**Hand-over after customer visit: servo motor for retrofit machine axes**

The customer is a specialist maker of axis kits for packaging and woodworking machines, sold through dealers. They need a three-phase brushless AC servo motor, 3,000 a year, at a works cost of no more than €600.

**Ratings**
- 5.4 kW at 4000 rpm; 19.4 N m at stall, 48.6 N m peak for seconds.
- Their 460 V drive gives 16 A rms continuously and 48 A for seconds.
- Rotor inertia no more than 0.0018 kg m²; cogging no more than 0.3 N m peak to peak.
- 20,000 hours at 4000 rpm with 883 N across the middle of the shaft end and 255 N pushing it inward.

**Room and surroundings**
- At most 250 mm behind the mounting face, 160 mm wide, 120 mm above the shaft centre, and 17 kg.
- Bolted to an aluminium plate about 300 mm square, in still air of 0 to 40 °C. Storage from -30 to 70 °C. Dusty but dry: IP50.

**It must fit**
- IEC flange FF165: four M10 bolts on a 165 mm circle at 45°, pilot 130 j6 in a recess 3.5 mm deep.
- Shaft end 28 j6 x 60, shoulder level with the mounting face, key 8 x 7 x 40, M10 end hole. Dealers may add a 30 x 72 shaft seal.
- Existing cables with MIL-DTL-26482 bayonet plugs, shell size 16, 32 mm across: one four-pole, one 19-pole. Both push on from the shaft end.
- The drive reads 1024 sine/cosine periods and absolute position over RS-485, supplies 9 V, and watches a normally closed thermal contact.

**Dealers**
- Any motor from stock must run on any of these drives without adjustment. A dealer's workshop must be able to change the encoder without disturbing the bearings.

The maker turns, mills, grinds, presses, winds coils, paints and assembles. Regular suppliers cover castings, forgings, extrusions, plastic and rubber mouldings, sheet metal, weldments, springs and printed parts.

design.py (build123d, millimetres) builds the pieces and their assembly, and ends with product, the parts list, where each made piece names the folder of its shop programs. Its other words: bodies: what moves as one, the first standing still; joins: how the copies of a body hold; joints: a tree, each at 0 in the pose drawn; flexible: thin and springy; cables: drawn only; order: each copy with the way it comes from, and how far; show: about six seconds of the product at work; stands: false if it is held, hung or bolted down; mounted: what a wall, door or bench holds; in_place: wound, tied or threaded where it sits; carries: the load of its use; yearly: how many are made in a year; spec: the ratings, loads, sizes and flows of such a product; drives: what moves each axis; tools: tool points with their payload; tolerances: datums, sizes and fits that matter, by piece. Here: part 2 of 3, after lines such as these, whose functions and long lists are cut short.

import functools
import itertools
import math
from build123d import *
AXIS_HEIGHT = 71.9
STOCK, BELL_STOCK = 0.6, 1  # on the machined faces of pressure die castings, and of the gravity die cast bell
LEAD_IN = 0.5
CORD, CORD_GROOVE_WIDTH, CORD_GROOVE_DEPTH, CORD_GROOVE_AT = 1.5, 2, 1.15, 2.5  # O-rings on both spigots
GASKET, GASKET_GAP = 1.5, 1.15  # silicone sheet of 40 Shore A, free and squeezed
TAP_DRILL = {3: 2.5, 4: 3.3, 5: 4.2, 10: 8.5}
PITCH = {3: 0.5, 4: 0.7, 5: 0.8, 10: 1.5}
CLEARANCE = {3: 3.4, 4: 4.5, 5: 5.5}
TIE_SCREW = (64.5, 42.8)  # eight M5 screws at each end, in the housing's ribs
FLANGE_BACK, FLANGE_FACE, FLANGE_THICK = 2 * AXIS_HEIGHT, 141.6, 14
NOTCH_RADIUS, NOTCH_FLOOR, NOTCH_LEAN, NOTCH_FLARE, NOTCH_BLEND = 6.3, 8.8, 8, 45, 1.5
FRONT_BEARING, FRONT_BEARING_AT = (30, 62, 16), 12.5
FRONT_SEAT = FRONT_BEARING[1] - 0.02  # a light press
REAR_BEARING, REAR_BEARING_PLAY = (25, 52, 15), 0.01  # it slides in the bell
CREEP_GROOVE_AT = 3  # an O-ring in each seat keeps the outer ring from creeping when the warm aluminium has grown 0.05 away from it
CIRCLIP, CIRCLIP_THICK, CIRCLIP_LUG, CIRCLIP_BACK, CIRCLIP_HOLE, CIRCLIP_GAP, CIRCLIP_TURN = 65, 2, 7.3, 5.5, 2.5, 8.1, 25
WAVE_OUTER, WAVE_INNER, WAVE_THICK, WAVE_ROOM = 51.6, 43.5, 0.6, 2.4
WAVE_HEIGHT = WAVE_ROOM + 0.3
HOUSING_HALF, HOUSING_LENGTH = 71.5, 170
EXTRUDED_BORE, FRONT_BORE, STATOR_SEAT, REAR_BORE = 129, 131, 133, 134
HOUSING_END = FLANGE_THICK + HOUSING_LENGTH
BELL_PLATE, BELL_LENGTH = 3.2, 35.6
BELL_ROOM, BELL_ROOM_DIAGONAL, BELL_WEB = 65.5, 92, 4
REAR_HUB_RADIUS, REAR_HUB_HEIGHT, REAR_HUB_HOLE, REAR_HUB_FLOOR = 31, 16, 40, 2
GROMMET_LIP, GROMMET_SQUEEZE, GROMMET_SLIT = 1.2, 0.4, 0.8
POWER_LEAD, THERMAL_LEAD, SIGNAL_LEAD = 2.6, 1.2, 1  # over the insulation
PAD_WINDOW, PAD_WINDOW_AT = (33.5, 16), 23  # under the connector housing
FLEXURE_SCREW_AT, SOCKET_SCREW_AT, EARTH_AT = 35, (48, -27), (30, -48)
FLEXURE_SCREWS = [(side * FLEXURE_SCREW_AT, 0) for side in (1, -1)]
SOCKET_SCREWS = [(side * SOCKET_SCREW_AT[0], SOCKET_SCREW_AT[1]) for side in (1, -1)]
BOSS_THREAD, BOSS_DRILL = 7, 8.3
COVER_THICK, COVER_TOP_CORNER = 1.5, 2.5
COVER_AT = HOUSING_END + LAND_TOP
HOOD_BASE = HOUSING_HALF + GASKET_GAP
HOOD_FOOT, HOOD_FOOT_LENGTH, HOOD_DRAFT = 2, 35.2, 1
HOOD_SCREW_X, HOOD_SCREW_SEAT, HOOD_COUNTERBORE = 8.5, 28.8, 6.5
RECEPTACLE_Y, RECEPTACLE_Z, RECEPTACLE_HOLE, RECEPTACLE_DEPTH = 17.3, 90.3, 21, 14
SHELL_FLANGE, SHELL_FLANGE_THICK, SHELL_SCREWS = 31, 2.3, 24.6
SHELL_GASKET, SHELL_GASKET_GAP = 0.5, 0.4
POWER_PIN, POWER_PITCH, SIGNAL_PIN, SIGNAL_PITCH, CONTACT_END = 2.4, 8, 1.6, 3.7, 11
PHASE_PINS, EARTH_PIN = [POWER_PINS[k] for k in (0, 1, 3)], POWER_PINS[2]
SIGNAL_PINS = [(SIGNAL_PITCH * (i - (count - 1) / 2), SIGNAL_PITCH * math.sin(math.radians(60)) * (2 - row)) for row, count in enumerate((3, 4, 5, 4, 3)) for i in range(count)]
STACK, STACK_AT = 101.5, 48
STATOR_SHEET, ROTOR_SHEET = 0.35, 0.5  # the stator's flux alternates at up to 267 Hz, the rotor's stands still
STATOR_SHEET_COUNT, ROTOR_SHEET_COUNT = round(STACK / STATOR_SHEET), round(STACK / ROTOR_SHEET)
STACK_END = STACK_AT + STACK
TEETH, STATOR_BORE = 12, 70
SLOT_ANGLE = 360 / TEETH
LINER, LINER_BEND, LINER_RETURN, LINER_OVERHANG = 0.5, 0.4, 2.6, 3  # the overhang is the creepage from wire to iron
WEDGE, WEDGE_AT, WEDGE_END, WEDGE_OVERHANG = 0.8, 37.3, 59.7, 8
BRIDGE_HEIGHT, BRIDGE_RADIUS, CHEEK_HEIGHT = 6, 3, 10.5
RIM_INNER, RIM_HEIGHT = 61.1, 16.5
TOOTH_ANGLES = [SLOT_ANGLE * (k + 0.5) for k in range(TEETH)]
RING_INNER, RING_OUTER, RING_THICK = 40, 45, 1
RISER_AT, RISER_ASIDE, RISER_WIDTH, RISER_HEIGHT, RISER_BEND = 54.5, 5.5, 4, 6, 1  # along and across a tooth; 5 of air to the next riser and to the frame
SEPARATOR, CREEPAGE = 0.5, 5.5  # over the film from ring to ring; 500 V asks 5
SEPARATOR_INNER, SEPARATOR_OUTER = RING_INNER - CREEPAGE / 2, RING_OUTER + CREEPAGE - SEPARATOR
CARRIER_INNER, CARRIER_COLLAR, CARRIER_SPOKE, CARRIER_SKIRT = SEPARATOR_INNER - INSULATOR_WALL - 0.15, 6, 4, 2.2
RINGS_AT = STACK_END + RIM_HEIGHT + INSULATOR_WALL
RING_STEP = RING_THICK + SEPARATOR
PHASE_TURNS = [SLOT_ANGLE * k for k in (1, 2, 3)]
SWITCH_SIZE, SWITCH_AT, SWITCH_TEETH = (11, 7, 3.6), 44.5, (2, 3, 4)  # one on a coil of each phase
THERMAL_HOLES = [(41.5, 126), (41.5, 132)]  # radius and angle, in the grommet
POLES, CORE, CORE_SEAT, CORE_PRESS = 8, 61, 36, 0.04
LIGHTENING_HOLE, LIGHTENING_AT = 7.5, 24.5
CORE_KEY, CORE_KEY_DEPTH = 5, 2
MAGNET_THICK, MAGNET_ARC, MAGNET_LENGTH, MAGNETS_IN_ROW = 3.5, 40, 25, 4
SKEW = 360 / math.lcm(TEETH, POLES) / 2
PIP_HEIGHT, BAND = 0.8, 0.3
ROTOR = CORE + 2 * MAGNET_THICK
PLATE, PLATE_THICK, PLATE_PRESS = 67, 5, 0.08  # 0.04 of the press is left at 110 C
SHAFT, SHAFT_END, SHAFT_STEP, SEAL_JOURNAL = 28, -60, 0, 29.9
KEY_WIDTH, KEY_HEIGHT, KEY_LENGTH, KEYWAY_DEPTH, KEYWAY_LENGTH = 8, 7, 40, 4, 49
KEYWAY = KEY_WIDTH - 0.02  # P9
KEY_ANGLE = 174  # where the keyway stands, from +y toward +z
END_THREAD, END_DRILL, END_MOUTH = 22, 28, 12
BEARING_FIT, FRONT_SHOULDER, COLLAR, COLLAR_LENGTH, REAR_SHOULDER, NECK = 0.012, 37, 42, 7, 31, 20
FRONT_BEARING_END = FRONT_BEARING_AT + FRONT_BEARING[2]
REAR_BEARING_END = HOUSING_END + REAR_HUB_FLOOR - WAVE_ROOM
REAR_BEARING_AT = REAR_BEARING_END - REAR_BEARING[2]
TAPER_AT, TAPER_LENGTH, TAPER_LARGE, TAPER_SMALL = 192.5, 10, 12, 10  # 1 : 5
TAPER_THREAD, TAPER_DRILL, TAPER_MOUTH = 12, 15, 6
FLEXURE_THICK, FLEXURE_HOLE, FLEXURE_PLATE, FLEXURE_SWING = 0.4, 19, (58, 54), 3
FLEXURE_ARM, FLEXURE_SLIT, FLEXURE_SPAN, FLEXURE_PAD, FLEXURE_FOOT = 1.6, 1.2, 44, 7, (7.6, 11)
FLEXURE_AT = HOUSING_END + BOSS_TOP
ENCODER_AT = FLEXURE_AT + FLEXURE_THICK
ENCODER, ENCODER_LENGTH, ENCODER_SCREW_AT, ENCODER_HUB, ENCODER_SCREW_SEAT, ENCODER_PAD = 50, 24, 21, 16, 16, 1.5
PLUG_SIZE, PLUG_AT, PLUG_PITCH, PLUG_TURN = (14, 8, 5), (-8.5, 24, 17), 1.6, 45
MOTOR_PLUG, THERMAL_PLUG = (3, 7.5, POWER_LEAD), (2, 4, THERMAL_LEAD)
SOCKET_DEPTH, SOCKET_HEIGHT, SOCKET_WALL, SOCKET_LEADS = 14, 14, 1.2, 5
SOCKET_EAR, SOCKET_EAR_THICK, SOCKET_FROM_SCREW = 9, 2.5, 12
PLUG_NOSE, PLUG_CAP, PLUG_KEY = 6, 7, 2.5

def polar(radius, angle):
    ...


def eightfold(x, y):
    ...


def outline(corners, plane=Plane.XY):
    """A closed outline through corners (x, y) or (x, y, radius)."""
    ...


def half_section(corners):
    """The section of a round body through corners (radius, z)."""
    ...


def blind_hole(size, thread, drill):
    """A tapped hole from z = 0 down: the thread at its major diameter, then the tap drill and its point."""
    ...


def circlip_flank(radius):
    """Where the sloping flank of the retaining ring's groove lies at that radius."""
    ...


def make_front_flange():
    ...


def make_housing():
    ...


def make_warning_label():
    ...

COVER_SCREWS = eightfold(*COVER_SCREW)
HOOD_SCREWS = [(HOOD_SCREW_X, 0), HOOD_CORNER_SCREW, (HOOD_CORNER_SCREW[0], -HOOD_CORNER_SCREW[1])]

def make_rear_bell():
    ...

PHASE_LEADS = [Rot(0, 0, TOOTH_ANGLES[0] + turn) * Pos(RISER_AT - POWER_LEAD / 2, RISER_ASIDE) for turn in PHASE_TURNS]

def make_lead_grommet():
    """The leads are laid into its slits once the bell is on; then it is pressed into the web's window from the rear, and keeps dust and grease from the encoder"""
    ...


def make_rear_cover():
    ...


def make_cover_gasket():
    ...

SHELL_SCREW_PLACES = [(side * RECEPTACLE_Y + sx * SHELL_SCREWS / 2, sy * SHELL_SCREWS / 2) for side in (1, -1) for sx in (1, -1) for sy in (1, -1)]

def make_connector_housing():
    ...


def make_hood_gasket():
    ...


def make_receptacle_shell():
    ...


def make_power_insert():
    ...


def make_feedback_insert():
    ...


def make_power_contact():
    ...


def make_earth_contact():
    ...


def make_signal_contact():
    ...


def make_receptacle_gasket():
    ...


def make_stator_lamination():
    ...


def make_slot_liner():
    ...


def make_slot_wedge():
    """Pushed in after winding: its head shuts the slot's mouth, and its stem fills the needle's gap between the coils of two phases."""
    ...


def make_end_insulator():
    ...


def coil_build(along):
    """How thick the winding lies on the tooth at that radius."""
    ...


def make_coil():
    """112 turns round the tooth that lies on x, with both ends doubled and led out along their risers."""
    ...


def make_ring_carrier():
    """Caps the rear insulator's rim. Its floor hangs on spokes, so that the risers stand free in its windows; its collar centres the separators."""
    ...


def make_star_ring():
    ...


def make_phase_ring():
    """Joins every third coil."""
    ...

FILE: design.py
def make_ring_separator():
    with BuildPart() as separator:
        with BuildSketch():
            Circle(SEPARATOR_OUTER)
            Circle(SEPARATOR_INNER, mode=Mode.SUBTRACT)
        extrude(amount=SEPARATOR)
    return separator.part


def make_thermal_switch():
    with BuildPart() as switch:
        Box(*SWITCH_SIZE, align=(Align.CENTER, Align.CENTER, Align.MIN))
        fillet(switch.edges().filter_by(Axis.X), 1)
    return switch.part


# ---------------------------------------------------------------- rotor
def core_bore():
    with BuildSketch() as bore:
        Circle((CORE_SEAT - CORE_PRESS) / 2)
        with Locations((CORE_SEAT / 2 + 0.2, 0)):
            RectangleRounded(2 * CORE_KEY_DEPTH, CORE_KEY - 0.06, 0.4, mode=Mode.SUBTRACT)
    return bore.sketch


def core_outline():
    """Round, with a pip between each two rows of magnets. The pips stand half the skew from the key, so a pack that is turned over stands the whole skew from its neighbour."""
    pip = 2 * CORE / 2 * math.sin(math.radians(360 / POLES - MAGNET_ARC) / 2) - 0.2
    with BuildSketch() as core:
        Circle(CORE / 2)
        with PolarLocations(CORE / 2, POLES, start_angle=SKEW / 2):
            RectangleRounded(2 * PIP_HEIGHT, pip, 0.4)
    return core.sketch


POLE_ANGLES = [360 / POLES * (k + 0.5) for k in range(POLES)]


def make_rotor_lamination():
    with BuildPart() as lamination:
        with BuildSketch():
            add(core_outline())
            add(core_bore(), mode=Mode.SUBTRACT)
            with Locations(*[polar(LIGHTENING_AT, angle + SKEW / 2) for angle in POLE_ANGLES]):
                Circle(LIGHTENING_HOLE / 2, mode=Mode.SUBTRACT)
        extrude(amount=ROTOR_SHEET)
    return lamination.part


def make_magnet():
    with BuildPart() as magnet:
        section = half_section([(CORE / 2, 0), (ROTOR / 2, 0), (ROTOR / 2, MAGNET_LENGTH), (CORE / 2, MAGNET_LENGTH)])
        revolve(Rot(0, 0, -MAGNET_ARC / 2) * section, Axis.Z, MAGNET_ARC)
    return magnet.part


def make_rotor_band():
    with BuildPart() as band:
        with BuildSketch():
            Circle(ROTOR / 2 + BAND)
            Circle(ROTOR / 2, mode=Mode.SUBTRACT)
        extrude(amount=STACK)
    return band.part


def make_balance_plate():
    with BuildPart() as plate:
        with BuildSketch():
            Circle(PLATE / 2)
            Circle((CORE_SEAT - PLATE_PRESS) / 2, mode=Mode.SUBTRACT)
        extrude(amount=PLATE_THICK)
        chamfer(plate.edges().filter_by(GeomType.CIRCLE), LEAD_IN)
    return plate.part


COLLAR_END, CORE_SEAT_END, TAPER_END = STACK_AT - PLATE_THICK, STACK_END + PLATE_THICK + 1.5, TAPER_AT + TAPER_LENGTH
FRONT_JOURNAL, REAR_JOURNAL = FRONT_BEARING[0] + BEARING_FIT, REAR_BEARING[0] + BEARING_FIT
# (diameter, z) from the drive end to the collar, and from the encoder's end to the collar
SHAFT_FRONT = [(SHAFT - 2, SHAFT_END), (SHAFT, SHAFT_END + 1), (SHAFT, SHAFT_STEP), (SEAL_JOURNAL - 0.6, SHAFT_STEP), (SEAL_JOURNAL, SHAFT_STEP + 0.6), (SEAL_JOURNAL, FRONT_BEARING_AT - 0.5),
               (FRONT_JOURNAL, FRONT_BEARING_AT), (FRONT_JOURNAL, FRONT_BEARING_END), (FRONT_SHOULDER - 1, FRONT_BEARING_END), (FRONT_SHOULDER, FRONT_BEARING_END + 0.5),
               (FRONT_SHOULDER, COLLAR_END - COLLAR_LENGTH - 2.5), (COLLAR, COLLAR_END - COLLAR_LENGTH)]
SHAFT_REAR = [(TAPER_SMALL - 0.6, TAPER_END), (TAPER_SMALL + 0.06, TAPER_END - 0.3), (TAPER_LARGE, TAPER_AT), (TAPER_LARGE, TAPER_AT - 2), (NECK - 1, TAPER_AT - 2), (NECK, TAPER_AT - 2.5),
              (NECK, REAR_BEARING_END + 1), (REAR_JOURNAL - 1.2, REAR_BEARING_END + 1), (REAR_JOURNAL, REAR_BEARING_END), (REAR_JOURNAL, REAR_BEARING_AT), (REAR_SHOULDER - 1, REAR_BEARING_AT),
              (REAR_SHOULDER, REAR_BEARING_AT - 0.5), (REAR_SHOULDER, CORE_SEAT_END), (CORE_SEAT - 1.2, CORE_SEAT_END), (CORE_SEAT, CORE_SEAT_END - 1), (CORE_SEAT, COLLAR_END),
              (COLLAR - 1, COLLAR_END), (COLLAR, COLLAR_END - 0.5)]


def make_shaft():
    with BuildPart() as shaft:
        revolve(half_section([(0, SHAFT_END), *[(d / 2, z) for d, z in SHAFT_FRONT + SHAFT_REAR[::-1]], (0, TAPER_END)]), Axis.Z)
        with BuildSketch(Plane.ZY.offset(KEYWAY_DEPTH - SHAFT / 2)):
            with Locations((SHAFT_END, 0)):
                SlotOverall(2 * KEYWAY_LENGTH, KEYWAY)
        with BuildSketch(Plane.ZY.offset(CORE_KEY_DEPTH - CORE_SEAT / 2)):  # for the key of the laminations
            with Locations((CORE_SEAT_END, 0)):
                SlotOverall(2 * (CORE_SEAT_END - STACK_AT) + CORE_KEY, CORE_KEY)
        extrude(amount=-10, mode=Mode.SUBTRACT)
        with Locations(Plane.XY.offset(SHAFT_END).rotated((180, 0, 0))):
            add(blind_hole(10, END_THREAD, END_DRILL), mode=Mode.SUBTRACT)
            CounterSinkHole(TAP_DRILL[10] / 2, END_MOUTH / 2, 5, 60)
        with Locations((0, 0, TAPER_END)):
            add(blind_hole(5, TAPER_THREAD, TAPER_DRILL), mode=Mode.SUBTRACT)
            CounterSinkHole(TAP_DRILL[5] / 2, TAPER_MOUTH / 2, 5, 60)
    return shaft.part


def make_key():
    with BuildPart() as key:
        Box(KEY_LENGTH, KEY_WIDTH, KEY_HEIGHT, align=(Align.CENTER, Align.CENTER, Align.MIN))
        chamfer(key.edges(), 0.3)
    return key.part


# ---------------------------------------------------------------- bearings
def bearing_radii(size):
    """The inner ring's shoulder, and the outer ring's, between which the seal lies."""
    bore, outside, _ = size
    return bore / 2 + 0.16 * (outside - bore), outside / 2 - 0.125 * (outside - bore)


def ball_track(size):
    """The radius on which the balls run, and their own."""
    return (size[0] + size[1]) / 4, 0.15 * (size[1] - size[0])


def inner_ring(size):
    r, width, shoulder = size[0] / 2, size[2], bearing_radii(size)[0]
    with BuildPart() as ring:
        revolve(half_section([(r, 0, 1), (shoulder, 0), (shoulder, width), (r, width, 1)]), Axis.Z)
        with Locations((0, 0, width / 2)):
            Torus(*ball_track(size), mode=Mode.SUBTRACT)
    return ring.part


def outer_ring(size):
    r, width, (inner, shoulder) = size[1] / 2, size[2], bearing_radii(size)
    with BuildPart() as ring:
        revolve(half_section([(r, 0, 1), (r, width, 1), (shoulder, width), (shoulder, width - 0.6), (inner + 0.03, width - 0.6), (inner + 0.03, 0.6), (shoulder, 0.6), (shoulder, 0)]), Axis.Z)
        with Locations((0, 0, width / 2)):
            Torus(ball_track(size)[0], ball_track(size)[1] - 0.02)
    return ring.part


def make_front_bearing_inner():
    return inner_ring(FRONT_BEARING)


def make_front_bearing_outer():
    return outer_ring(FRONT_BEARING)


def make_rear_bearing_inner():
    return inner_ring(REAR_BEARING)


def make_rear_bearing_outer():
    return outer_ring(REAR_BEARING)


def make_circlip():
    outer = CIRCLIP / 2
    reach, across = outer - CIRCLIP_LUG + CIRCLIP_HOLE, CIRCLIP_GAP / 2 + CIRCLIP_HOLE
    turn = math.asin(across / reach)
    with BuildPart() as ring:
        with BuildSketch() as flat:
            Circle(outer + CIRCLIP_BACK)
            with Locations((0, -0.2 * CIRCLIP_BACK)):
                Circle(outer - 0.8 * CIRCLIP_BACK, mode=Mode.SUBTRACT)  # off centre: the ring thins toward its lugs
            with Locations(Rot(0, 0, math.degrees(turn)) * Pos(-CIRCLIP_GAP / 4, -outer)):
                Rectangle(2 * CIRCLIP_HOLE + CIRCLIP_GAP / 2, 2 * CIRCLIP_LUG)
            mirror(about=Plane.YZ)
            Circle(outer, mode=Mode.INTERSECT)
            Rectangle(CIRCLIP_GAP, 2 * outer, align=(Align.CENTER, Align.MAX), mode=Mode.SUBTRACT)
            fillet(flat.vertices(), 0.2 * CIRCLIP_BACK)
            with Locations(*[(side * across, -reach * math.cos(turn)) for side in (-1, 1)]):
                Circle(CIRCLIP_HOLE / 2, mode=Mode.SUBTRACT)
        extrude(amount=CIRCLIP_THICK)
        bevel = [(radius, circlip_flank(radius) - FRONT_BEARING_AT + CIRCLIP_THICK) for radius in (FRONT_SEAT / 2, outer + 1)]
        revolve(half_section([*bevel, (outer + 1, bevel[0][1])]), Axis.Z, mode=Mode.SUBTRACT)
    return ring.part


def wave_edge(radius):
    wave = (WAVE_HEIGHT - WAVE_THICK) / 2
    return Edge.make_spline([(*polar(radius, a), wave + polar(wave, 3 * a)[0]) for a in range(0, 360, 10)], periodic=True)


def make_wave_washer():
    with BuildPart() as washer:
        extrude(Face.make_surface_from_curves(wave_edge(WAVE_INNER / 2), wave_edge(WAVE_OUTER / 2)), amount=WAVE_THICK, dir=(0, 0, 1))
    return washer.part


def o_ring(bore):
    """Stretched onto its groove's floor."""
    with BuildPart() as ring:
        Torus(bore / 2 - CORD_GROOVE_DEPTH + CORD / 2, CORD / 2)
    return ring.part


def make_front_o_ring():
    return o_ring(FRONT_BORE)


def make_rear_o_ring():
    return o_ring(REAR_BORE)


def creep_ring(bearing):
    """Round the outer ring; its groove squeezes it by 23%."""
    with BuildPart() as ring:
        Torus(bearing[1] / 2 + CORD / 2, CORD / 2)
    return ring.part


def make_front_creep_ring():
    return creep_ring(FRONT_BEARING)


def make_rear_creep_ring():
    return creep_ring(REAR_BEARING)


# ---------------------------------------------------------------- encoder
ENCODER_SCREWS = [(0, ENCODER_SCREW_AT), (0, -ENCODER_SCREW_AT)]
PLUG = Rot(0, 0, PLUG_TURN) * Pos(PLUG_AT)


def make_encoder_body():
    r, hub, end = ENCODER / 2, ENCODER_HUB / 2 + 0.05, ENCODER_LENGTH
    with BuildPart() as body:
        revolve(half_section([(hub, ENCODER_PAD), (r, ENCODER_PAD), (r, end, 1.5), (hub + 4, end), (hub, end - 2.5)]), Axis.Z)
        with Locations(*ENCODER_SCREWS):  # only these pads touch the flexure
            Cylinder(FLEXURE_PAD / 2, ENCODER_PAD, align=(Align.CENTER, Align.CENTER, Align.MIN))
        with Locations(PLUG):
            with Locations((0, -PLUG_SIZE[1] / 4)):
                Box(PLUG_SIZE[0] + 2, PLUG_SIZE[1] / 2 + 4, PLUG_SIZE[2] + 2)  # the plug's socket
            Box(PLUG_SIZE[0] - 0.04, PLUG_SIZE[1], PLUG_SIZE[2] - 0.04, mode=Mode.SUBTRACT)
        with Locations(Plane.XY.rotated((180, 0, 0))):
            with Locations(*ENCODER_SCREWS):
                add(blind_hole(3, BOSS_THREAD, BOSS_DRILL), mode=Mode.SUBTRACT)
    return body.part


def make_encoder_hub():
    """From the large end of the shaft's taper."""
    r, end, seat = ENCODER_HUB / 2, ENCODER_AT + ENCODER_LENGTH - 3 - TAPER_AT, ENCODER_SCREW_SEAT
    small = TAPER_SMALL / 2 - 0.1
    with BuildPart() as hub:
        revolve(half_section([(TAPER_LARGE / 2, 0), (r, 0), (r, end), (4.6, end), (4.6, seat), (CLEARANCE[5] / 2, seat), (CLEARANCE[5] / 2, TAPER_LENGTH + 1), (small, TAPER_LENGTH + 1)]), Axis.Z)
    return hub.part


def make_encoder_plug():
    with BuildPart() as plug:
        Box(*PLUG_SIZE)
        chamfer(plug.edges().group_by(Axis.Y)[0], 0.4)
    return plug.part


def flexure_slots():
    """Slots round the shaft's line, in which the encoder is turned to electrical zero."""
    return [(polar(FLEXURE_SCREW_AT, side - FLEXURE_SWING), polar(FLEXURE_SCREW_AT, side + FLEXURE_SWING)) for side in (0, 180)]


def flexure_outline():
    """A stiff plate. The encoder's pads hang in it on straight arms along x, and the plate hangs on the bell's pads by straight arms along y."""
    (x, y), arm, slit, span, pad = (size / 2 for size in FLEXURE_PLATE), FLEXURE_ARM, FLEXURE_SLIT, FLEXURE_SPAN / 2, FLEXURE_PAD / 2
    at, side, foot, foot_end = ENCODER_SCREW_AT, x + slit + arm, FLEXURE_FOOT[1] / 2, FLEXURE_SCREW_AT + FLEXURE_FOOT[0] / 2
    edge = [(foot_end, foot, 1.5), (side, foot, 0.8), (side, y, 1.5), (span, y, 1.5), (span, at + arm / 2, 0.8), (pad, at + arm / 2, 0.8), (pad, at + pad, 1.5)]
    under = [(span, at - arm / 2), (pad, at - arm / 2), (pad, at - pad), (-pad, at - pad), (-pad, at - arm / 2), (-span, at - arm / 2)]
    under += [(a + math.copysign(slit, a) * (abs(a) == pad), b - slit) for a, b in under[::-1]]
    with BuildSketch() as plate:
        add(outline([(a * sx, b * sy, r) for sx, sy in ((1, 1), (-1, 1), (-1, -1), (1, -1)) for a, b, r in edge[::sx * sy]]))
        with PolarLocations(0, 2):
            add(outline([(a, b, 0.4 * slit) for a, b in under]), mode=Mode.SUBTRACT)
        with PolarLocations(x + slit / 2, 2):
            SlotOverall(FLEXURE_SPAN, slit, rotation=90, mode=Mode.SUBTRACT)
    return plate.sketch


def make_encoder_flexure():
    """Torque only pulls and pushes along its arms: 4800 N m/rad, so the encoder rings at 1650 Hz. They bend for run-out (200 N/mm) and along the shaft (8 N/mm)."""
    with BuildPart() as flexure:
        with BuildSketch():
            add(flexure_outline())
            Circle(FLEXURE_HOLE / 2, mode=Mode.SUBTRACT)
            with Locations(*ENCODER_SCREWS):
                Circle(1.6, mode=Mode.SUBTRACT)
            for a, b in flexure_slots():
                SlotCenterPoint((Vector(a) + Vector(b)) / 2, b, CLEARANCE[3], mode=Mode.SUBTRACT)
        extrude(amount=FLEXURE_THICK)
    return flexure.part


# ---------------------------------------------------------------- plugs
def pole_places(plug):
    poles, pitch, _ = plug
    return [pitch * (k - (poles - 1) / 2) for k in range(poles)]


def plug_width(plug):
    return plug[0] * plug[1] + 1.5


def plug_nose(plug, grown):
    """One corner is cut off as its key."""
    x, y = plug_width(plug) / 2 - SOCKET_WALL + grown, SOCKET_DEPTH / 2 - SOCKET_WALL + grown
    return outline([(x, -y + PLUG_KEY), (x, y), (-x, y), (-x, -y), (x - PLUG_KEY, -y)])


def lead_entries(plug, z):
    with BuildPart() as entries:
        with Locations(*[(x, SOCKET_DEPTH / 2, z) for x in pole_places(plug)]):
            Cylinder(plug[2] / 2, 2 * SOCKET_WALL, rotation=(90, 0, 0))
    return entries.part


def socket_body(plug):
    with BuildPart() as socket:
        Box(plug_width(plug), SOCKET_DEPTH, SOCKET_HEIGHT, align=(Align.CENTER, Align.CENTER, Align.MIN))
        fillet(socket.edges().filter_by(Axis.Z), 0.8)
        with BuildSketch():
            with Locations((0, -SOCKET_FROM_SCREW / 2)):
                SlotCenterToCenter(SOCKET_FROM_SCREW, SOCKET_EAR, rotation=90)
            with Locations((0, -SOCKET_FROM_SCREW)):
                Circle(CLEARANCE[4] / 2, mode=Mode.SUBTRACT)
        extrude(amount=SOCKET_EAR_THICK)
        extrude(Plane.XY.offset(SOCKET_HEIGHT) * plug_nose(plug, 0), amount=PLUG_NOSE + 0.3, dir=(0, 0, -1), mode=Mode.SUBTRACT)
        add(lead_entries(plug, SOCKET_LEADS), mode=Mode.SUBTRACT)
    return socket.part


def plug_body(plug):
    with BuildPart() as body:
        Box(plug_width(plug), SOCKET_DEPTH, PLUG_CAP, align=(Align.CENTER, Align.CENTER, Align.MIN))
        fillet(body.edges().filter_by(Axis.Z), 0.8)
        extrude(plug_nose(plug, 0.02), amount=PLUG_NOSE, dir=(0, 0, -1))
        chamfer(body.edges().group_by(Axis.Z)[0], LEAD_IN)
        add(lead_entries(plug, PLUG_CAP / 2), mode=Mode.SUBTRACT)
    return body.part


def make_motor_socket():
    return socket_body(MOTOR_PLUG)


def make_motor_plug():
    return plug_body(MOTOR_PLUG)


def make_thermal_socket():
    return socket_body(THERMAL_PLUG)


def make_thermal_plug():
    return plug_body(THERMAL_PLUG)


# ---------------------------------------------------------------- earth terminal and screws
LUG_PALM, LUG_THICK, LUG_TUBE, LUG_BARREL, LUG_END = 8, 1.6, 4.2, 7, 14
LOCK_WASHER, TOOTHED_WASHER = (7.6, 1.5, 0.9), (6, 3.2, 0.4)


def make_earth_lug():
    with BuildPart() as lug:
        with BuildSketch():
            Circle(LUG_PALM / 2)
            with Locations((LUG_PALM / 4, 0)):
                Rectangle(LUG_PALM / 2 + 0.2, LUG_PALM)
            Circle(2.15, mode=Mode.SUBTRACT)
        extrude(amount=LUG_THICK)
        with BuildSketch(Plane.YZ.offset(LUG_PALM / 2)):
            with Locations((0, LUG_THICK / 2)):
                RectangleRounded(LUG_PALM, LUG_THICK, 0.2 * LUG_THICK)
        with BuildSketch(Plane.YZ.offset(LUG_END - LUG_BARREL)):
            with Locations((0, LUG_TUBE / 2)):
                RectangleRounded(LUG_TUBE, LUG_TUBE, LUG_TUBE / 2 - 0.02)
        loft()
        with BuildSketch(Plane.YZ.offset(LUG_END - LUG_BARREL)):
            with Locations((0, LUG_TUBE / 2)):
                Circle(LUG_TUBE / 2)
                Circle(1.3, mode=Mode.SUBTRACT)
        extrude(amount=LUG_BARREL)
    return lug.part


def make_lock_washer():
    """DIN 127 B, pressed flat."""
    outside, section, thick = LOCK_WASHER
    with BuildPart() as washer:
        Cylinder(outside / 2, thick, align=(Align.CENTER, Align.CENTER, Align.MIN))
        Hole(outside / 2 - section)
        with Locations(Location((outside / 2, 0, thick / 2), (30, 0, 0))):
            Box(outside / 2 + 1, 0.3, 4 * thick, mode=Mode.SUBTRACT)
    return washer.part


def make_toothed_washer():
    """DIN 6797 A, pressed flat: it bites through the paint, and earths the connector housing through its screw."""
    outside, bore, thick = TOOTHED_WASHER
    with BuildPart() as washer:
        with BuildSketch():
            Circle(outside / 2)
            Circle(bore / 2, mode=Mode.SUBTRACT)
            with PolarLocations(outside / 2, 6):
                Rectangle(1.4, 1, mode=Mode.SUBTRACT)
        extrude(amount=thick)
    return washer.part


CAP_HEAD = {3: (5.5, 2.5), 5: (8.5, 4)}  # ISO 4762: head, key
BUTTON_HEAD = {3: (5.7, 1.65, 2), 4: (7.6, 2.2, 2.5)}  # ISO 7380: head, height, key


def shank(size, length):
    return [(0, -length), (0.38 * size, -length), (size / 2, 0.12 * size - length), (size / 2, 0)]


def cap_screw(size, length):
    head, key = CAP_HEAD[size]
    with BuildPart() as screw:
        revolve(half_section([*shank(size, length), (head / 2, 0), (head / 2, 0.9 * size), (head / 2 - 0.08 * size, size), (0, size)]), Axis.Z)
        with BuildSketch(Plane.XY.offset(size)):
            RegularPolygon(key / 2, 6, major_radius=False)
        extrude(amount=-0.55 * size, mode=Mode.SUBTRACT)
    return screw.part


def button_screw(size, length):
    head, height, key = BUTTON_HEAD[size]
    with BuildPart() as screw:
        with BuildSketch(Plane.XZ):
            with BuildLine():
                Polyline((0.22 * head + 0.2, height), (0, height), *shank(size, length), (head / 2, 0), (head / 2, 0.15 * height))
                RadiusArc((0.22 * head + 0.2, height), (head / 2, 0.15 * height), 0.55 * head)
            make_face()
        revolve(axis=Axis.Z)
        with BuildSketch(Plane.XY.offset(height)):
            RegularPolygon(key / 2, 6, major_radius=False)
        extrude(amount=-0.6 * height, mode=Mode.SUBTRACT)
    return screw.part


def make_tie_screw():
    return cap_screw(5, 16)


def make_receptacle_screw():
    return cap_screw(3, 8)


def make_hood_screw():
    return cap_screw(3, 35)


def make_cover_screw():
    return button_screw(4, 8)


def make_foot_screw():
    return button_screw(3, 8)


def make_flexure_screw():
    return button_screw(3, 6)


# ---------------------------------------------------------------- places
def on_axis(x, turn=0, y=0, z=0):
    """A piece's place: its z along the shaft at x, moved off the axis by y and z, and turned about its own z."""
    return Location(Plane.YZ) * Pos(y, AXIS_HEIGHT + z, x) * Rot(0, 0, turn)


def point(x, y, z):
    return [x, y, AXIS_HEIGHT + z]


REVERSED = Rot(180, 0, 0)
HOOD = Pos(HOUSING_END, 0, AXIS_HEIGHT + HOOD_BASE)
SHELL_AT = HOUSING_END - SHELL_GASKET_GAP
CROWN = STACK_END + BRIDGE_HEIGHT + coil_build(SWITCH_AT)
SWITCHES = [on_axis(CROWN, TOOTH_ANGLES[k]) * Pos(SWITCH_AT, 0) * Rot(0, -SLOT_ANGLE / 2, 0) for k in SWITCH_TEETH]
MOTOR_SOCKET_AT, THERMAL_SOCKET_AT = ((y, z + SOCKET_FROM_SCREW) for y, z in SOCKET_SCREWS)


def turned_over(x):
    """Whether the rotor's sheet or magnet whose middle lies at x belongs to the middle pack."""
    return abs(x - STACK_AT - STACK / 2) < STACK / 4


ROTOR_SHEET_MIDDLES = [STACK_AT + (k + 0.5) * ROTOR_SHEET for k in range(ROTOR_SHEET_COUNT)]
MAGNET_PITCH = (STACK - 0.3 - MAGNET_LENGTH) / (MAGNETS_IN_ROW - 1)
MAGNET_STARTS = [STACK_AT + 0.15 + k * MAGNET_PITCH for k in range(MAGNETS_IN_ROW)]
MAGNET_PLACES = [(x, KEY_ANGLE + angle + SKEW / 2 - SKEW * turned_over(x + MAGNET_LENGTH / 2)) for angle in POLE_ANGLES for x in MAGNET_STARTS]

if __name__ == "__main__":
    stator_sheet, rotor_sheet, coil, liner, insulator = make_stator_lamination(), make_rotor_lamination(), make_coil(), make_slot_liner(), make_end_insulator()
    phase_ring, separator, magnet, plate, wedge = make_phase_ring(), make_ring_separator(), make_magnet(), make_balance_plate(), make_slot_wedge()
    switch, toothed_washer, warning_label = make_thermal_switch(), make_toothed_washer(), make_warning_label()
    shell, shell_gasket, power_contact, signal_contact = make_receptacle_shell(), make_receptacle_gasket(), make_power_contact(), make_signal_contact()
    tie_screw, cover_screw, shell_screw, foot_screw, flexure_screw = make_tie_screw(), make_cover_screw(), make_receptacle_screw(), make_foot_screw(), make_flexure_screw()
    assembly = Compound(children=[
        on_axis(FLANGE_THICK) * make_housing(),  # Housing-1
        on_axis(0) * make_front_flange(),  # Front flange-1
        on_axis(HOUSING_END) * make_rear_bell(),  # Rear bell-1
        on_axis(HOUSING_END) * make_lead_grommet(),  # Lead grommet-1
        on_axis(COVER_AT) * make_rear_cover(),  # Rear cover-1
        on_axis(COVER_AT - (GASKET + GASKET_GAP) / 2) * make_cover_gasket(),  # Cover gasket-1
        HOOD * make_connector_housing(),  # Connector housing-1
        HOOD * Pos(0, 0, -(GASKET + GASKET_GAP) / 2) * make_hood_gasket(),  # Hood gasket-1
        on_axis(SHELL_AT, 0, RECEPTACLE_Y, RECEPTACLE_Z) * shell,  # Power receptacle-1
        on_axis(SHELL_AT, 0, RECEPTACLE_Y, RECEPTACLE_Z) * make_power_insert(),  # Power insert-1
        *[on_axis(SHELL_AT, 0, RECEPTACLE_Y + y, RECEPTACLE_Z + z) * power_contact for y, z in PHASE_PINS],  # Power contact
        on_axis(SHELL_AT, 0, RECEPTACLE_Y, RECEPTACLE_Z) * Pos(EARTH_PIN) * make_earth_contact(),  # Earth contact-1
        on_axis(SHELL_AT, 0, -RECEPTACLE_Y, RECEPTACLE_Z) * shell,  # Feedback receptacle-1
        on_axis(SHELL_AT, 0, -RECEPTACLE_Y, RECEPTACLE_Z) * make_feedback_insert(),  # Feedback insert-1
        *[on_axis(SHELL_AT, 0, y - RECEPTACLE_Y, RECEPTACLE_Z + z) * signal_contact for y, z in SIGNAL_PINS],  # Signal contact
        *[on_axis(HOUSING_END - (SHELL_GASKET + SHELL_GASKET_GAP) / 2, 0, side * RECEPTACLE_Y, RECEPTACLE_Z) * shell_gasket for side in (1, -1)],  # Receptacle gasket
        *[on_axis(STACK_AT + k * STATOR_SHEET) * stator_sheet for k in range(STATOR_SHEET_COUNT)],  # Stator lamination
        on_axis(STACK_AT) * REVERSED * insulator,  # End insulator-1
        on_axis(STACK_END) * insulator,  # End insulator-2
        *[on_axis(STACK_AT - LINER_OVERHANG, k * SLOT_ANGLE) * liner for k in range(TEETH)],  # Slot liner
        *[on_axis(STACK_AT + STACK / 2, angle) * coil for angle in TOOTH_ANGLES],  # Stator coil
        *[on_axis(STACK_AT - WEDGE_OVERHANG, k * SLOT_ANGLE) * wedge for k in range(TEETH)],  # Slot wedge
        *[place * switch for place in SWITCHES],  # Thermal switch
        on_axis(STACK_END + RIM_HEIGHT) * make_ring_carrier(),  # Ring carrier-1
        on_axis(RINGS_AT) * make_star_ring(),  # Star ring-1
        *[on_axis(RINGS_AT + k * RING_STEP + RING_THICK) * separator for k in range(3)],  # Ring separator
        *[on_axis(RINGS_AT + (k + 1) * RING_STEP, turn) * phase_ring for k, turn in enumerate(PHASE_TURNS)],  # Phase ring
        on_axis(0, KEY_ANGLE) * make_shaft(),  # Shaft-1
        on_axis(SHAFT_END, KEY_ANGLE) * Pos(SHAFT / 2 - KEYWAY_DEPTH, 0, KEY_LENGTH / 2) * Rot(0, 90, 0) * make_key(),  # Key-1
        *[on_axis(x, KEY_ANGLE) * Rot(180 * turned_over(x), 0, 0) * Pos(0, 0, -ROTOR_SHEET / 2) * rotor_sheet for x in ROTOR_SHEET_MIDDLES],  # Rotor lamination
        *[on_axis(x) * plate for x in (COLLAR_END, STACK_END)],  # Balance plate
        *[on_axis(x, angle) * magnet for x, angle in MAGNET_PLACES],  # Rotor magnet
        on_axis(STACK_AT) * make_rotor_band(),  # Rotor band-1
        on_axis(FRONT_BEARING_AT) * make_front_bearing_inner(),  # Front bearing inner ring-1

        on_axis(FRONT_BEARING_AT) * make_front_bearing_outer(),  # Front bearing outer ring-1
        on_axis(FRONT_BEARING_AT - CIRCLIP_THICK, CIRCLIP_TURN) * make_circlip(),  # Bore circlip-1
        on_axis(REAR_BEARING_AT) * make_rear_bearing_inner(),  # Rear bearing inner ring-1
        on_axis(REAR_BEARING_AT) * make_rear_bearing_outer(),  # Rear bearing outer ring-1
        on_axis(REAR_BEARING_END + (WAVE_ROOM - WAVE_HEIGHT) / 2) * make_wave_washer(),  # Wave spring washer-1
        on_axis(FLANGE_THICK + CORD_GROOVE_AT + CORD_GROOVE_WIDTH / 2) * make_front_o_ring(),  # Front O-ring-1
        on_axis(HOUSING_END - CORD_GROOVE_AT - CORD_GROOVE_WIDTH / 2) * make_rear_o_ring(),  # Rear O-ring-1
        on_axis(FRONT_BEARING_AT + CREEP_GROOVE_AT + CORD_GROOVE_WIDTH / 2) * make_front_creep_ring(),  # Front bearing O-ring-1
        on_axis(REAR_BEARING_AT + CREEP_GROOVE_AT + CORD_GROOVE_WIDTH / 2) * make_rear_creep_ring(),  # Rear bearing O-ring-1
        on_axis(ENCODER_AT) * make_encoder_body(),  # Encoder body-1
        on_axis(TAPER_AT) * make_encoder_hub(),  # Encoder hub-1
        on_axis(ENCODER_AT) * PLUG * make_encoder_plug(),  # Encoder plug-1
        on_axis(FLEXURE_AT) * make_encoder_flexure(),  # Encoder flexure-1
        on_axis(FLEXURE_AT, 0, *MOTOR_SOCKET_AT) * make_motor_socket(),  # Motor socket-1
        on_axis(FLEXURE_AT + SOCKET_HEIGHT, 0, *MOTOR_SOCKET_AT) * make_motor_plug(),  # Motor plug-1
        on_axis(FLEXURE_AT, 0, *THERMAL_SOCKET_AT) * make_thermal_socket(),  # Thermal socket-1
        on_axis(FLEXURE_AT + SOCKET_HEIGHT, 0, *THERMAL_SOCKET_AT) * make_thermal_plug(),  # Thermal plug-1
        *[on_axis(FLEXURE_AT + SOCKET_EAR_THICK, 0, y, z) * cover_screw for y, z in SOCKET_SCREWS],  # Socket screw, thread lock
        on_axis(FLEXURE_AT, 90, *EARTH_AT) * make_earth_lug(),  # Earth terminal-1
        on_axis(FLEXURE_AT + LUG_THICK, 0, *EARTH_AT) * make_lock_washer(),  # Lock washer-1
        on_axis(FLEXURE_AT + LUG_THICK + LOCK_WASHER[2], 0, *EARTH_AT) * cover_screw,  # Earth screw-1
        on_axis(TAPER_AT + ENCODER_SCREW_SEAT) * tie_screw,  # Encoder screw, thread lock-1
        *[on_axis(FLEXURE_AT, 0, y, z) * REVERSED * flexure_screw for y, z in ENCODER_SCREWS],  # Flexure screw, thread lock
        *[on_axis(ENCODER_AT, 0, y, z) * flexure_screw for y, z in FLEXURE_SCREWS],  # Flexure screw, thread lock
        *[on_axis(NOTCH_FLOOR, 0, y, z) * REVERSED * tie_screw for y, z in eightfold(*TIE_SCREW)],  # Flange screw, thread lock
        *[on_axis(HOUSING_END + BELL_PLATE, 0, y, z) * tie_screw for y, z in eightfold(*TIE_SCREW)],  # Bell screw, thread lock
        *[on_axis(COVER_AT + COVER_THICK, 0, y, z) * cover_screw for y, z in COVER_SCREWS],  # Cover screw, thread lock
        *[on_axis(SHELL_AT - SHELL_FLANGE_THICK, 0, y, RECEPTACLE_Z + z) * REVERSED * shell_screw for y, z in SHELL_SCREW_PLACES],  # Receptacle screw, thread lock
        HOOD * Pos(HOOD_SCREW_X, 0, HOOD_SCREW_SEAT) * make_hood_screw(),  # Hood screw, thread lock-1
        *[HOOD * Pos(x, y, HOOD_FOOT) * toothed_washer for x, y in HOOD_SCREWS[1:]],  # Toothed washer
        *[HOOD * Pos(x, y, HOOD_FOOT + TOOTHED_WASHER[2]) * foot_screw for x, y in HOOD_SCREWS[1:]],  # Foot screw
        *[on_axis(FLANGE_THICK + HOUSING_LENGTH / 2, 0, side * HOUSING_HALF) * Rot(0, 90 * side, 0) * warning_label for side in (1, -1)],  # Warning label
    ])


def copies(name, count, first=1):
    return [f"{name}-{k}" for k in range(first, count + 1)]


def put(names, way, travel):
    return {"put": names if isinstance(names, list) else [names], "from": list(way), "travel": travel}


def bonded(stack):
    return [[a, b, "glue"] for a, b in zip(stack, stack[1:])]


def beside_groove(at):
    """A place on each of the two lands that an O-ring's groove leaves of a seat."""
    return at - 0.5, at + CORD_GROOVE_WIDTH + 0.5


def lead(d, finish, *stations):
    return {"d": d, "finish": finish, "through": [["stator", point(*at), list(way)] for at, way in stations]}


FRONT, REAR, UP, DOWN = (-1, 0, 0), (1, 0, 0), (0, 0, 1), (0, 0, -1)
CONTACTS_AT, PAD_AT, GROMMET_END = SHELL_AT + CONTACT_END, HOUSING_END + PAD_WINDOW_AT, HOUSING_END + BELL_WEB + GROMMET_LIP
SOCKET_LEADS_AT, PLUG_LEADS_AT = FLEXURE_AT + SOCKET_LEADS, FLEXURE_AT + SOCKET_HEIGHT + PLUG_CAP / 2


def onward(y, z, distance, angle):
    dy, dz = polar(distance, angle)
    return y + dy, z + dz


def heading(x, y, z, angle):
    """A station at which the lead runs across the shaft, at that angle from +y toward +z."""
    return (x, y, z), (0, *polar(1, angle))


def backward(stations):
    return [(at, tuple(-v for v in way)) for at, way in stations[::-1]]


def into_pole(x, socket, plug, k):
    return (x, socket[0] + pole_places(plug)[k], socket[1] + SOCKET_DEPTH / 2 - SOCKET_WALL), DOWN


def from_contact(side, pin, x, y):
    """From a contact of the power (side 1) or feedback receptacle, down through the pad's window at x, y."""
    return [((CONTACTS_AT, side * RECEPTACLE_Y + pin[0], RECEPTACLE_Z + pin[1]), REAR), ((x, y, HOUSING_HALF), DOWN), ((x, y, BELL_ROOM - 3), DOWN)]


def round_to_motor_plug(x, k):
    """The phases run side by side round the encoder, pole 0 innermost."""
    return [heading(x, *polar(38 + 8 * k, 33), -57), into_pole(x, MOTOR_SOCKET_AT, MOTOR_PLUG, k)]


def stator_phase_lead(k):
    """Ring 1 goes to pole 2, the outermost."""
    y, z, _ = PHASE_LEADS[k].position
    turn = (-45, -42, -20)[k]
    over = heading(SOCKET_LEADS_AT, *onward(y, z, SOCKET_LEADS_AT - GROMMET_END, turn), turn)
    return [((RINGS_AT + (k + 1) * RING_STEP + RISER_HEIGHT / 2, y, z), REAR), ((GROMMET_END, y, z), REAR), over, *round_to_motor_plug(SOCKET_LEADS_AT, 2 - k)[k == 0:]]


def hood_phase_lead(k):
    pole = 2 - k
    return [*from_contact(1, PHASE_PINS[pole], PLUG_LEADS_AT - 1, 5 + 4 * pole), *round_to_motor_plug(PLUG_LEADS_AT, pole)]


def earth_lead():
    """Longer than the phases, so that it is the last to go taut."""
    x = PAD_AT - 2
    return [*from_contact(1, EARTH_PIN, x, 9), heading(x, *polar(32, 35), -58), heading(x, EARTH_AT[0], -5, -90), ((FLEXURE_AT + LUG_TUBE / 2, EARTH_AT[0], EARTH_AT[1] + LUG_END), DOWN)]


def encoder_lead(k, pin):
    """With a bow to the side: slack to plug it in, and to turn the encoder."""
    aside = PLUG_PITCH * (k - 3.5)
    x, y, z = (on_axis(ENCODER_AT) * PLUG * Pos(aside, PLUG_SIZE[1] / 2)).position
    return [*from_contact(-1, SIGNAL_PINS[pin], x - 1, PLUG_AT[0] + aside), heading(x, *onward(-20, 44, aside, -60), 210),
            heading(x, -32 + aside, 27, -90), heading(x, y, z - AXIS_HEIGHT, PLUG_TURN - 90)]


def switch_end(k, side):
    """Where a lead leaves switch k toward the shaft; side 1 is the one at the greater angle."""
    x, y, z = (SWITCHES[k] * Pos(-SWITCH_SIZE[0] / 2, side * 1.5, SWITCH_SIZE[2] / 2)).position
    return heading(x, y, z - AXIS_HEIGHT, TOOTH_ANGLES[SWITCH_TEETH[k]] + 180)


def switch_link(k):
    start, angle = switch_end(k, 1), TOOTH_ANGLES[SWITCH_TEETH[k]] + SLOT_ANGLE / 2
    return [start, heading(start[0][0], *polar(31.5, angle), angle + 90), *backward([switch_end(k + 1, -1)])]


def stator_thermal_lead(k):
    """From the two ends of the chain, between the carrier and the bearing hub, and out to the grommet."""
    (radius, angle), inside, turn = THERMAL_HOLES[k], (REAR_HUB_RADIUS + CARRIER_INNER) / 2 + 0.2, (195, 215)[k]
    y, z = polar(radius, angle)
    start = [switch_end(2, 1)] if k else [switch_end(0, -1), heading(CROWN + 3, *polar(30, 88), 178), heading(CROWN + 3.5, *polar(31, 112), 202)]
    bend = SOCKET_LEADS_AT - GROMMET_END
    return [*start, ((RINGS_AT + 2, *polar(inside, angle)), REAR), ((RINGS_AT + CARRIER_COLLAR, *polar(inside, angle)), REAR), ((HOUSING_END - BELL_STOCK, y, z), REAR), ((GROMMET_END, y, z), REAR),
            heading(SOCKET_LEADS_AT, *onward(y, z, bend, turn), turn), into_pole(SOCKET_LEADS_AT, THERMAL_SOCKET_AT, THERMAL_PLUG, k)]


def hood_thermal_lead(k):
    x = PAD_AT - 3.5
    return [*from_contact(-1, SIGNAL_PINS[17 + k], x, -14 + 2.8 * k), heading(x + 1.5, *polar(53 - 4 * k, 135), 225), into_pole(PLUG_LEADS_AT, THERMAL_SOCKET_AT, THERMAL_PLUG, k)]


STATOR_SHEETS, ROTOR_SHEETS, COILS = copies("Stator lamination", STATOR_SHEET_COUNT), copies("Rotor lamination", ROTOR_SHEET_COUNT), copies("Stator coil", TEETH)
MAGNETS = copies("Rotor magnet", POLES * MAGNETS_IN_ROW)
ROTOR_PACKS = [[sheet for sheet, _ in pack] for _, pack in itertools.groupby(zip(ROTOR_SHEETS, ROTOR_SHEET_MIDDLES), lambda item: turned_over(item[1]))]
PHASE_COLOURS = ("brown plastic", "black plastic", "blue plastic")
ENCODER_WIRES = [(f"{colour} plastic", pin) for colour, pin in (("red", 7), ("blue", 3), ("white", 0), ("brown", 4), ("pink", 1), ("black", 5), ("grey", 2), ("purple", 6))]
POWER_RECEPTACLE = ["Power receptacle-1", "Power insert-1", *copies("Power contact", len(PHASE_PINS)), "Earth contact-1"]
FEEDBACK_RECEPTACLE = ["Feedback receptacle-1", "Feedback insert-1", *copies("Signal contact", len(SIGNAL_PINS))]
POWER_UNIT = "bayonet receptacle, shell 16, square flange, 4 pins, 500 V 30 A"
FEEDBACK_UNIT = "bayonet receptacle, shell 16, square flange, 19 pins, 250 V 5 A"
ENCODER_UNIT = "optical sine/cosine encoder 50 mm, 1024 periods, absolute in one turn, RS-485, 7 to 12 V 80 mA, 125 C"
FRONT_UNIT = "ball bearing 6206-2RZ C3, 30 x 62 x 16, 20.3 kN, non-contact rubber seals, polyurea grease for 150 C"
REAR_UNIT = "ball bearing 6205-2RZ C3, 25 x 52 x 15, 14.8 kN, non-contact rubber seals, polyurea grease for 150 C"
BLACK = "#45424b paint"

product = {
    "name": "AC servo motor, 165 flange, 5.4 kW",
    "yearly": 3000,
    "pieces": {
        "Housing": {"folder": "housing", "material": "aluminium 6061-T6", "finish": BLACK},
        "Front flange": {"folder": "front_flange", "material": "aluminium A380", "finish": "aluminium"},  # face and pilot stay bare
        "Rear bell": {"folder": "rear_bell", "material": "aluminium A356", "finish": BLACK},
        "Rear cover": {"folder": "rear_cover", "material": "aluminium 5052-H32", "finish": BLACK},
        "Connector housing": {"folder": "connector_housing", "material": "aluminium A380", "finish": BLACK},
        "Cover gasket": {"folder": "cover_gasket", "material": "silicone", "finish": "black rubber"},
        "Hood gasket": {"folder": "hood_gasket", "material": "silicone", "finish": "black rubber"},
        "Lead grommet": {"folder": "lead_grommet", "material": "silicone", "finish": "black rubber"},
        "Receptacle gasket": {"bought": "conductive flange gasket for shell 16, nickel-graphite silicone 0.5", "material": "silicone", "finish": "black rubber", "grams": 0.4},
        "Stator lamination": {"folder": "stator_lamination", "material": "electrical steel M270-35A", "finish": "steel"},
        "End insulator": {"folder": "end_insulator", "material": "PPS-GF40", "finish": "#d8cdb0 plastic"},
        "Slot liner": {"folder": "slot_liner", "material": "PPSU", "finish": "#e6cf9a plastic"},
        "Slot wedge": {"folder": "slot_wedge", "material": "PPSU", "finish": "#e6cf9a plastic"},
        "Stator coil": {"bought": "enamelled copper winding wire 0.8 mm, grade 2, class H, 30 m (112 turns)", "material": "copper", "finish": "copper", "grams": 138},
        "Thermal switch": {"bought": "bimetal thermal switch for windings, opens at 150 C, contacts 250 V 2.5 A, in two sleeves (reinforced insulation for 600 V, tested at 4 kV)", "material": "steel",
                           "finish": "white plastic", "grams": 1.2},
        "Ring carrier": {"folder": "ring_carrier", "material": "PPS-GF40", "finish": "#d8cdb0 plastic"},
        "Star ring": {"folder": "star_ring", "material": "copper", "finish": "copper"},
        "Phase ring": {"folder": "phase_ring", "material": "copper", "finish": "copper"},
        "Ring separator": {"folder": "ring_separator", "material": "PPSU", "finish": "#e6cf9a plastic"},
        "Shaft": {"folder": "shaft", "material": "steel C45", "finish": "bright steel"},
        "Key": {"bought": "square-ended parallel key DIN6885 B 8 x 7 x 40, steel C45", "material": "steel C45", "finish": "bright steel", "grams": 17.58},
        "Rotor lamination": {"folder": "rotor_lamination", "material": "electrical steel M400-50A", "finish": "steel"},
        "Balance plate": {"folder": "balance_plate", "material": "aluminium 6061-T6", "finish": "aluminium"},
        "Rotor magnet": {"bought": "arc magnet NdFeB N38UH, R34 x R30.5 x 40 deg x 25, nickel plated", "material": "NdFeB", "finish": "nickel", "grams": 14.8},
        "Rotor band": {"bought": "resin-filled glass banding tape 0.3 mm, class H", "material": "glass fibre tape", "finish": "#b9a65a plastic", "grams": 12},
        "Front bearing inner ring": {"bought": FRONT_UNIT, "material": "bearing steel 100Cr6", "finish": "bright steel", "grams": 60},
        "Front bearing outer ring": {"bought": FRONT_UNIT, "material": "bearing steel 100Cr6", "finish": "blackened steel", "grams": 140},
        "Rear bearing inner ring": {"bought": REAR_UNIT, "material": "bearing steel 100Cr6", "finish": "bright steel", "grams": 38},
        "Rear bearing outer ring": {"bought": REAR_UNIT, "material": "bearing steel 100Cr6", "finish": "blackened steel", "grams": 90},
        "Bore circlip": {"bought": "bevelled bore circlip 62 x 2, 15 deg, groove 66.4", "material": "spring steel", "finish": "blackened spring steel", "grams": 12, "flexible": True},
        "Wave spring washer": {"bought": "wave spring washer for bearing 6205, 51.6 x 43.5 x 0.6, 4.8 free, 130 N at 2.4", "material": "spring steel", "finish": "bright steel", "grams": 2.85, "flexible": True},
        "Front O-ring": {"bought": "ORING 128x1.5", "material": "rubber FKM"},
        "Rear O-ring": {"bought": "ORING 130x1.5", "material": "rubber FKM"},
        "Front bearing O-ring": {"bought": "ORING 62x1.5", "material": "rubber FKM"},
        "Rear bearing O-ring": {"bought": "ORING 52x1.5", "material": "rubber FKM"},
        "Encoder body": {"bought": ENCODER_UNIT, "material": "aluminium", "finish": "aluminium", "grams": 130,
                         "threads": [{"male": False, "d": 3, "pitch": PITCH[3], "from": [x, y, 0], "to": [x, y, BOSS_THREAD]} for x, y in ENCODER_SCREWS]},
        "Encoder hub": {"bought": ENCODER_UNIT, "material": "stainless steel 303", "finish": "bright steel", "grams": 25},
        "Encoder plug": {"bought": "keyed crimp plug, 8 poles, 50 V 1 A, 125 C", "material": "PA6-GF30 V0", "finish": "blue plastic", "grams": 1},
        "Encoder flexure": {"folder": "encoder_flexure", "material": "stainless spring steel 301", "finish": "stainless steel", "flexible": True},
        "Power receptacle": {"bought": POWER_UNIT, "material": "zinc", "finish": "nickel", "grams": 22},
        "Power insert": {"bought": POWER_UNIT, "material": "PA6-GF30 V0", "finish": "black plastic", "grams": 6},
        "Power contact": {"bought": POWER_UNIT, "material": "brass", "finish": "gold", "grams": 1.5},
        "Earth contact": {"bought": POWER_UNIT, "material": "brass", "finish": "gold", "grams": 1.6},
        "Feedback receptacle": {"bought": FEEDBACK_UNIT, "material": "zinc", "finish": "nickel", "grams": 22},
        "Feedback insert": {"bought": FEEDBACK_UNIT, "material": "PA6-GF30 V0", "finish": "black plastic", "grams": 3},
        "Signal contact": {"bought": FEEDBACK_UNIT, "material": "brass", "finish": "gold", "grams": 0.5},
        "Motor socket": {"bought": "keyed crimp socket with screw ear, 3 poles, pitch 7.5, 600 V 50 A, 125 C", "material": "PA6-GF30 V0", "finish": "white plastic", "grams": 9},
        "Motor plug": {"bought": "keyed right-angle crimp plug with latch, 3 poles, pitch 7.5, 600 V 50 A, 125 C", "material": "PA6-GF30 V0", "finish": "white plastic", "grams": 8},
        "Thermal socket": {"bought": "keyed crimp socket with screw ear, 2 poles, pitch 4, 600 V 5 A, 125 C", "material": "PA6-GF30 V0", "finish": "red plastic", "grams": 2.5},
        "Thermal plug": {"bought": "keyed right-angle crimp plug with latch, 2 poles, pitch 4, 600 V 5 A, 125 C", "material": "PA6-GF30 V0", "finish": "red plastic", "grams": 2},
        "Earth terminal": {"bought": "bare ring terminal 2.5 mm2, M4", "material": "copper, tinned", "finish": "tin", "grams": 1.2},
        "Lock washer": {"bought": "spring lock washer M4, DIN 127 B, 4.1 x 7.6 x 0.9", "material": "zinc steel", "finish": "zinc steel", "grams": 0.186},
        "Earth screw": {"bought": "ISO7380 M4x8"},
        "Encoder screw, thread lock": {"bought": "ISO4762 M5x16", "finish": "blackened steel"},
        "Flexure screw, thread lock": {"bought": "ISO7380 M3x6"},
        "Flange screw, thread lock": {"bought": "ISO4762 M5x16", "finish": "blackened steel"},
        "Bell screw, thread lock": {"bought": "ISO4762 M5x16", "finish": "blackened steel"},
        "Cover screw, thread lock": {"bought": "ISO7380 M4x8", "finish": "blackened steel"},
        "Receptacle screw, thread lock": {"bought": "ISO4762 M3x8", "finish": "blackened steel"},
        "Hood screw, thread lock": {"bought": "ISO4762 M3x35", "finish": "blackened steel"},
        "Socket screw, thread lock": {"bought": "ISO7380 M4x8"},
        "Foot screw": {"bought": "ISO7380 M3x8", "finish": "blackened steel"},
        "Toothed washer": {"bought": "toothed lock washer DIN 6797 A, 3.2 x 6 x 0.4, captive on its screw", "material": "spring steel", "finish": "blackened steel", "grams": 0.05},
        "Warning label": {"bought": "self-adhesive hot-surface warning label ISO 7010 W017, side 30, printed aluminium 0.2, 150 C", "material": "aluminium", "finish": "#f9a800 paint", "grams": 0.2},
    },
    "bodies": {
        "stator": ["Housing-1"],
        "rotor": ["Shaft-1", "Key-1", *ROTOR_SHEETS, *copies("Balance plate", 2), *MAGNETS, "Rotor band-1", "Front bearing inner ring-1", "Rear bearing inner ring-1",
                  "Encoder hub-1", "Encoder screw, thread lock-1"],
    },
    "joins": [
        *bonded(["End insulator-1", *STATOR_SHEETS, "End insulator-2", "Ring carrier-1", "Star ring-1"]),  # bonding varnish between the sheets, impregnating resin on the rest
        *[[sheet, "Housing-1", "press"] for sheet in STATOR_SHEETS],  # shrunk in
        ["Lead grommet-1", "Rear bell-1", "press"],
        *[[f"Slot liner-{k + 1}", COILS[k], "glue"] for k in range(TEETH)],  # the resin bonds each liner to the iron and to both its coils; one is named
        *[[f"Slot wedge-{k}", f"Slot liner-{k}", "glue"] for k in range(1, TEETH + 1)],
        *[[coil, "End insulator-2", "glue"] for coil in COILS],
        *[[coil, "Star ring-1", "solder"] for coil in COILS],  # all coil ends are resistance brazed to the risers by cooled tongs, since soft solder would creep at class H heat
        *[[COILS[(k + 1) % TEETH], f"Phase ring-{k % 3 + 1}", "solder"] for k in range(TEETH)],
        *bonded(["Star ring-1", *[f"{name}-{k}" for k in (1, 2, 3) for name in ("Ring separator", "Phase ring")]]),
        *[[switch, COILS[k], "glue"] for switch, k in zip(copies("Thermal switch", 3), SWITCH_TEETH)],
        *[join for pack in ROTOR_PACKS for join in bonded(pack)],
        *[[sheet, "Shaft-1", "press"] for sheet in ROTOR_SHEETS],
        *[[plate, "Shaft-1", "press"] for plate in copies("Balance plate", 2)],
        # each magnet is glued to all the sheets under it; the middle one is named
        *[[magnet, ROTOR_SHEETS[int((x - STACK_AT + MAGNET_LENGTH / 2) / ROTOR_SHEET)], "glue"] for magnet, (x, _) in zip(MAGNETS, MAGNET_PLACES)],
        *[[magnet, "Rotor band-1", "glue"] for magnet in MAGNETS],
        ["Key-1", "Shaft-1", "press"],  # tight in its P9 keyway
        ["Front bearing inner ring-1", "Shaft-1", "press"],
        ["Rear bearing inner ring-1", "Shaft-1", "press"],
        ["Front bearing outer ring-1", "Front flange-1", "press"],
        *[[label, "Housing-1", "glue"] for label in copies("Warning label", 2)],
        # each plug is held by its contacts' springs and a latch, and pulled by hand
        ["Encoder plug-1", "Encoder body-1", "press"], ["Motor plug-1", "Motor socket-1", "press"], ["Thermal plug-1", "Thermal socket-1", "press"],
    ],
    "joints": [{"name": "shaft", "type": "hinge", "on": "stator", "moves": "rotor", "at": point(0, 0, 0), "axis": [1, 0, 0]}],
    "drives": [{"joint": "shaft", "by": ["Stator coil-1", "Rotor band-1"], "rated": 19.4, "peak": 48.6, "speed": 24000, "brake": False}],
    "tools": [{"on": "Shaft-1", "at": point(SHAFT_END / 2, 0, 0), "payload_kg": 90}],  # no weight but the pull of a belt or gear, for 20,000 hours at 4000 rpm
    # Supplies, both from the servo drive in its own cabinet, which also holds the stop circuit:
    #   three phases, up to 460 V, 14.5 A rms at stall and 42 A rms for seconds: power pins A, B, C, 2.5 mm2 leads, motor plug and socket, phase rings, four coils each, star ring
    #     The pins' 30 A is a lasting rating, twice what the winding bears; 42 A for 3 s warms a pin by 15 K at most.
    #   earth: power pin D, 2.5 mm2 lead, ring terminal under a screw of its own on bare metal of the rear bell. The connector housing is bonded to the bell by its bare lands
    #     and the toothed washers, and both shells, which take the cables' screens, to its bare front by the conductive gaskets and their screws.
    #   encoder, 9 V 80 mA: feedback pins N, P; sine A, B; cosine C, D; RS-485 data E, F: eight wires to its plug
    #   three thermal switches in series, closed when cool, read by the drive: feedback pins R, S, thermal plug and socket
    # Every lead is PTFE insulated for 600 V and 200 C, so two full insulations lie between a phase and any feedback wire.
    "cables": [
        *[lead(POWER_LEAD, finish, *way(k)) for way in (hood_phase_lead, stator_phase_lead) for k, finish in enumerate(PHASE_COLOURS)],
        lead(POWER_LEAD, "green plastic", *earth_lead()),
        *[lead(SIGNAL_LEAD, finish, *encoder_lead(k, pin)) for k, (finish, pin) in enumerate(ENCODER_WIRES)],
        *[lead(THERMAL_LEAD, "white plastic", *way(k)) for way in (hood_thermal_lead, stator_thermal_lead, switch_link) for k in range(2)],
    ],
    "order": [
        {"put": ["Housing-1"]},
        {"group": "wound stator", "steps": [
            {"group": "stator core", "steps": [put(sheet, REAR, 5) for sheet in STATOR_SHEETS]}, {"put": ["@stator core"]},  # stacked and baked in a jig
            put("End insulator-1", FRONT, 20), put("End insulator-2", REAR, 20),
            put(copies("Slot liner", TEETH), REAR, 120),
            {"put": COILS, "in_place": "wound"},
            put(copies("Slot wedge", TEETH), REAR, 130), put(copies("Thermal switch", 3), REAR, 20), put("Ring carrier-1", REAR, 20), put("Star ring-1", REAR, 15),
            *[put(f"{name}-{k}", REAR, 15) for k in (1, 2, 3) for name in ("Ring separator", "Phase ring")]]},
        put("@wound stator", REAR, 160),  # impregnated, with its leads and their sockets; on a keyed mandrel into the housing, which is heated to 170 C
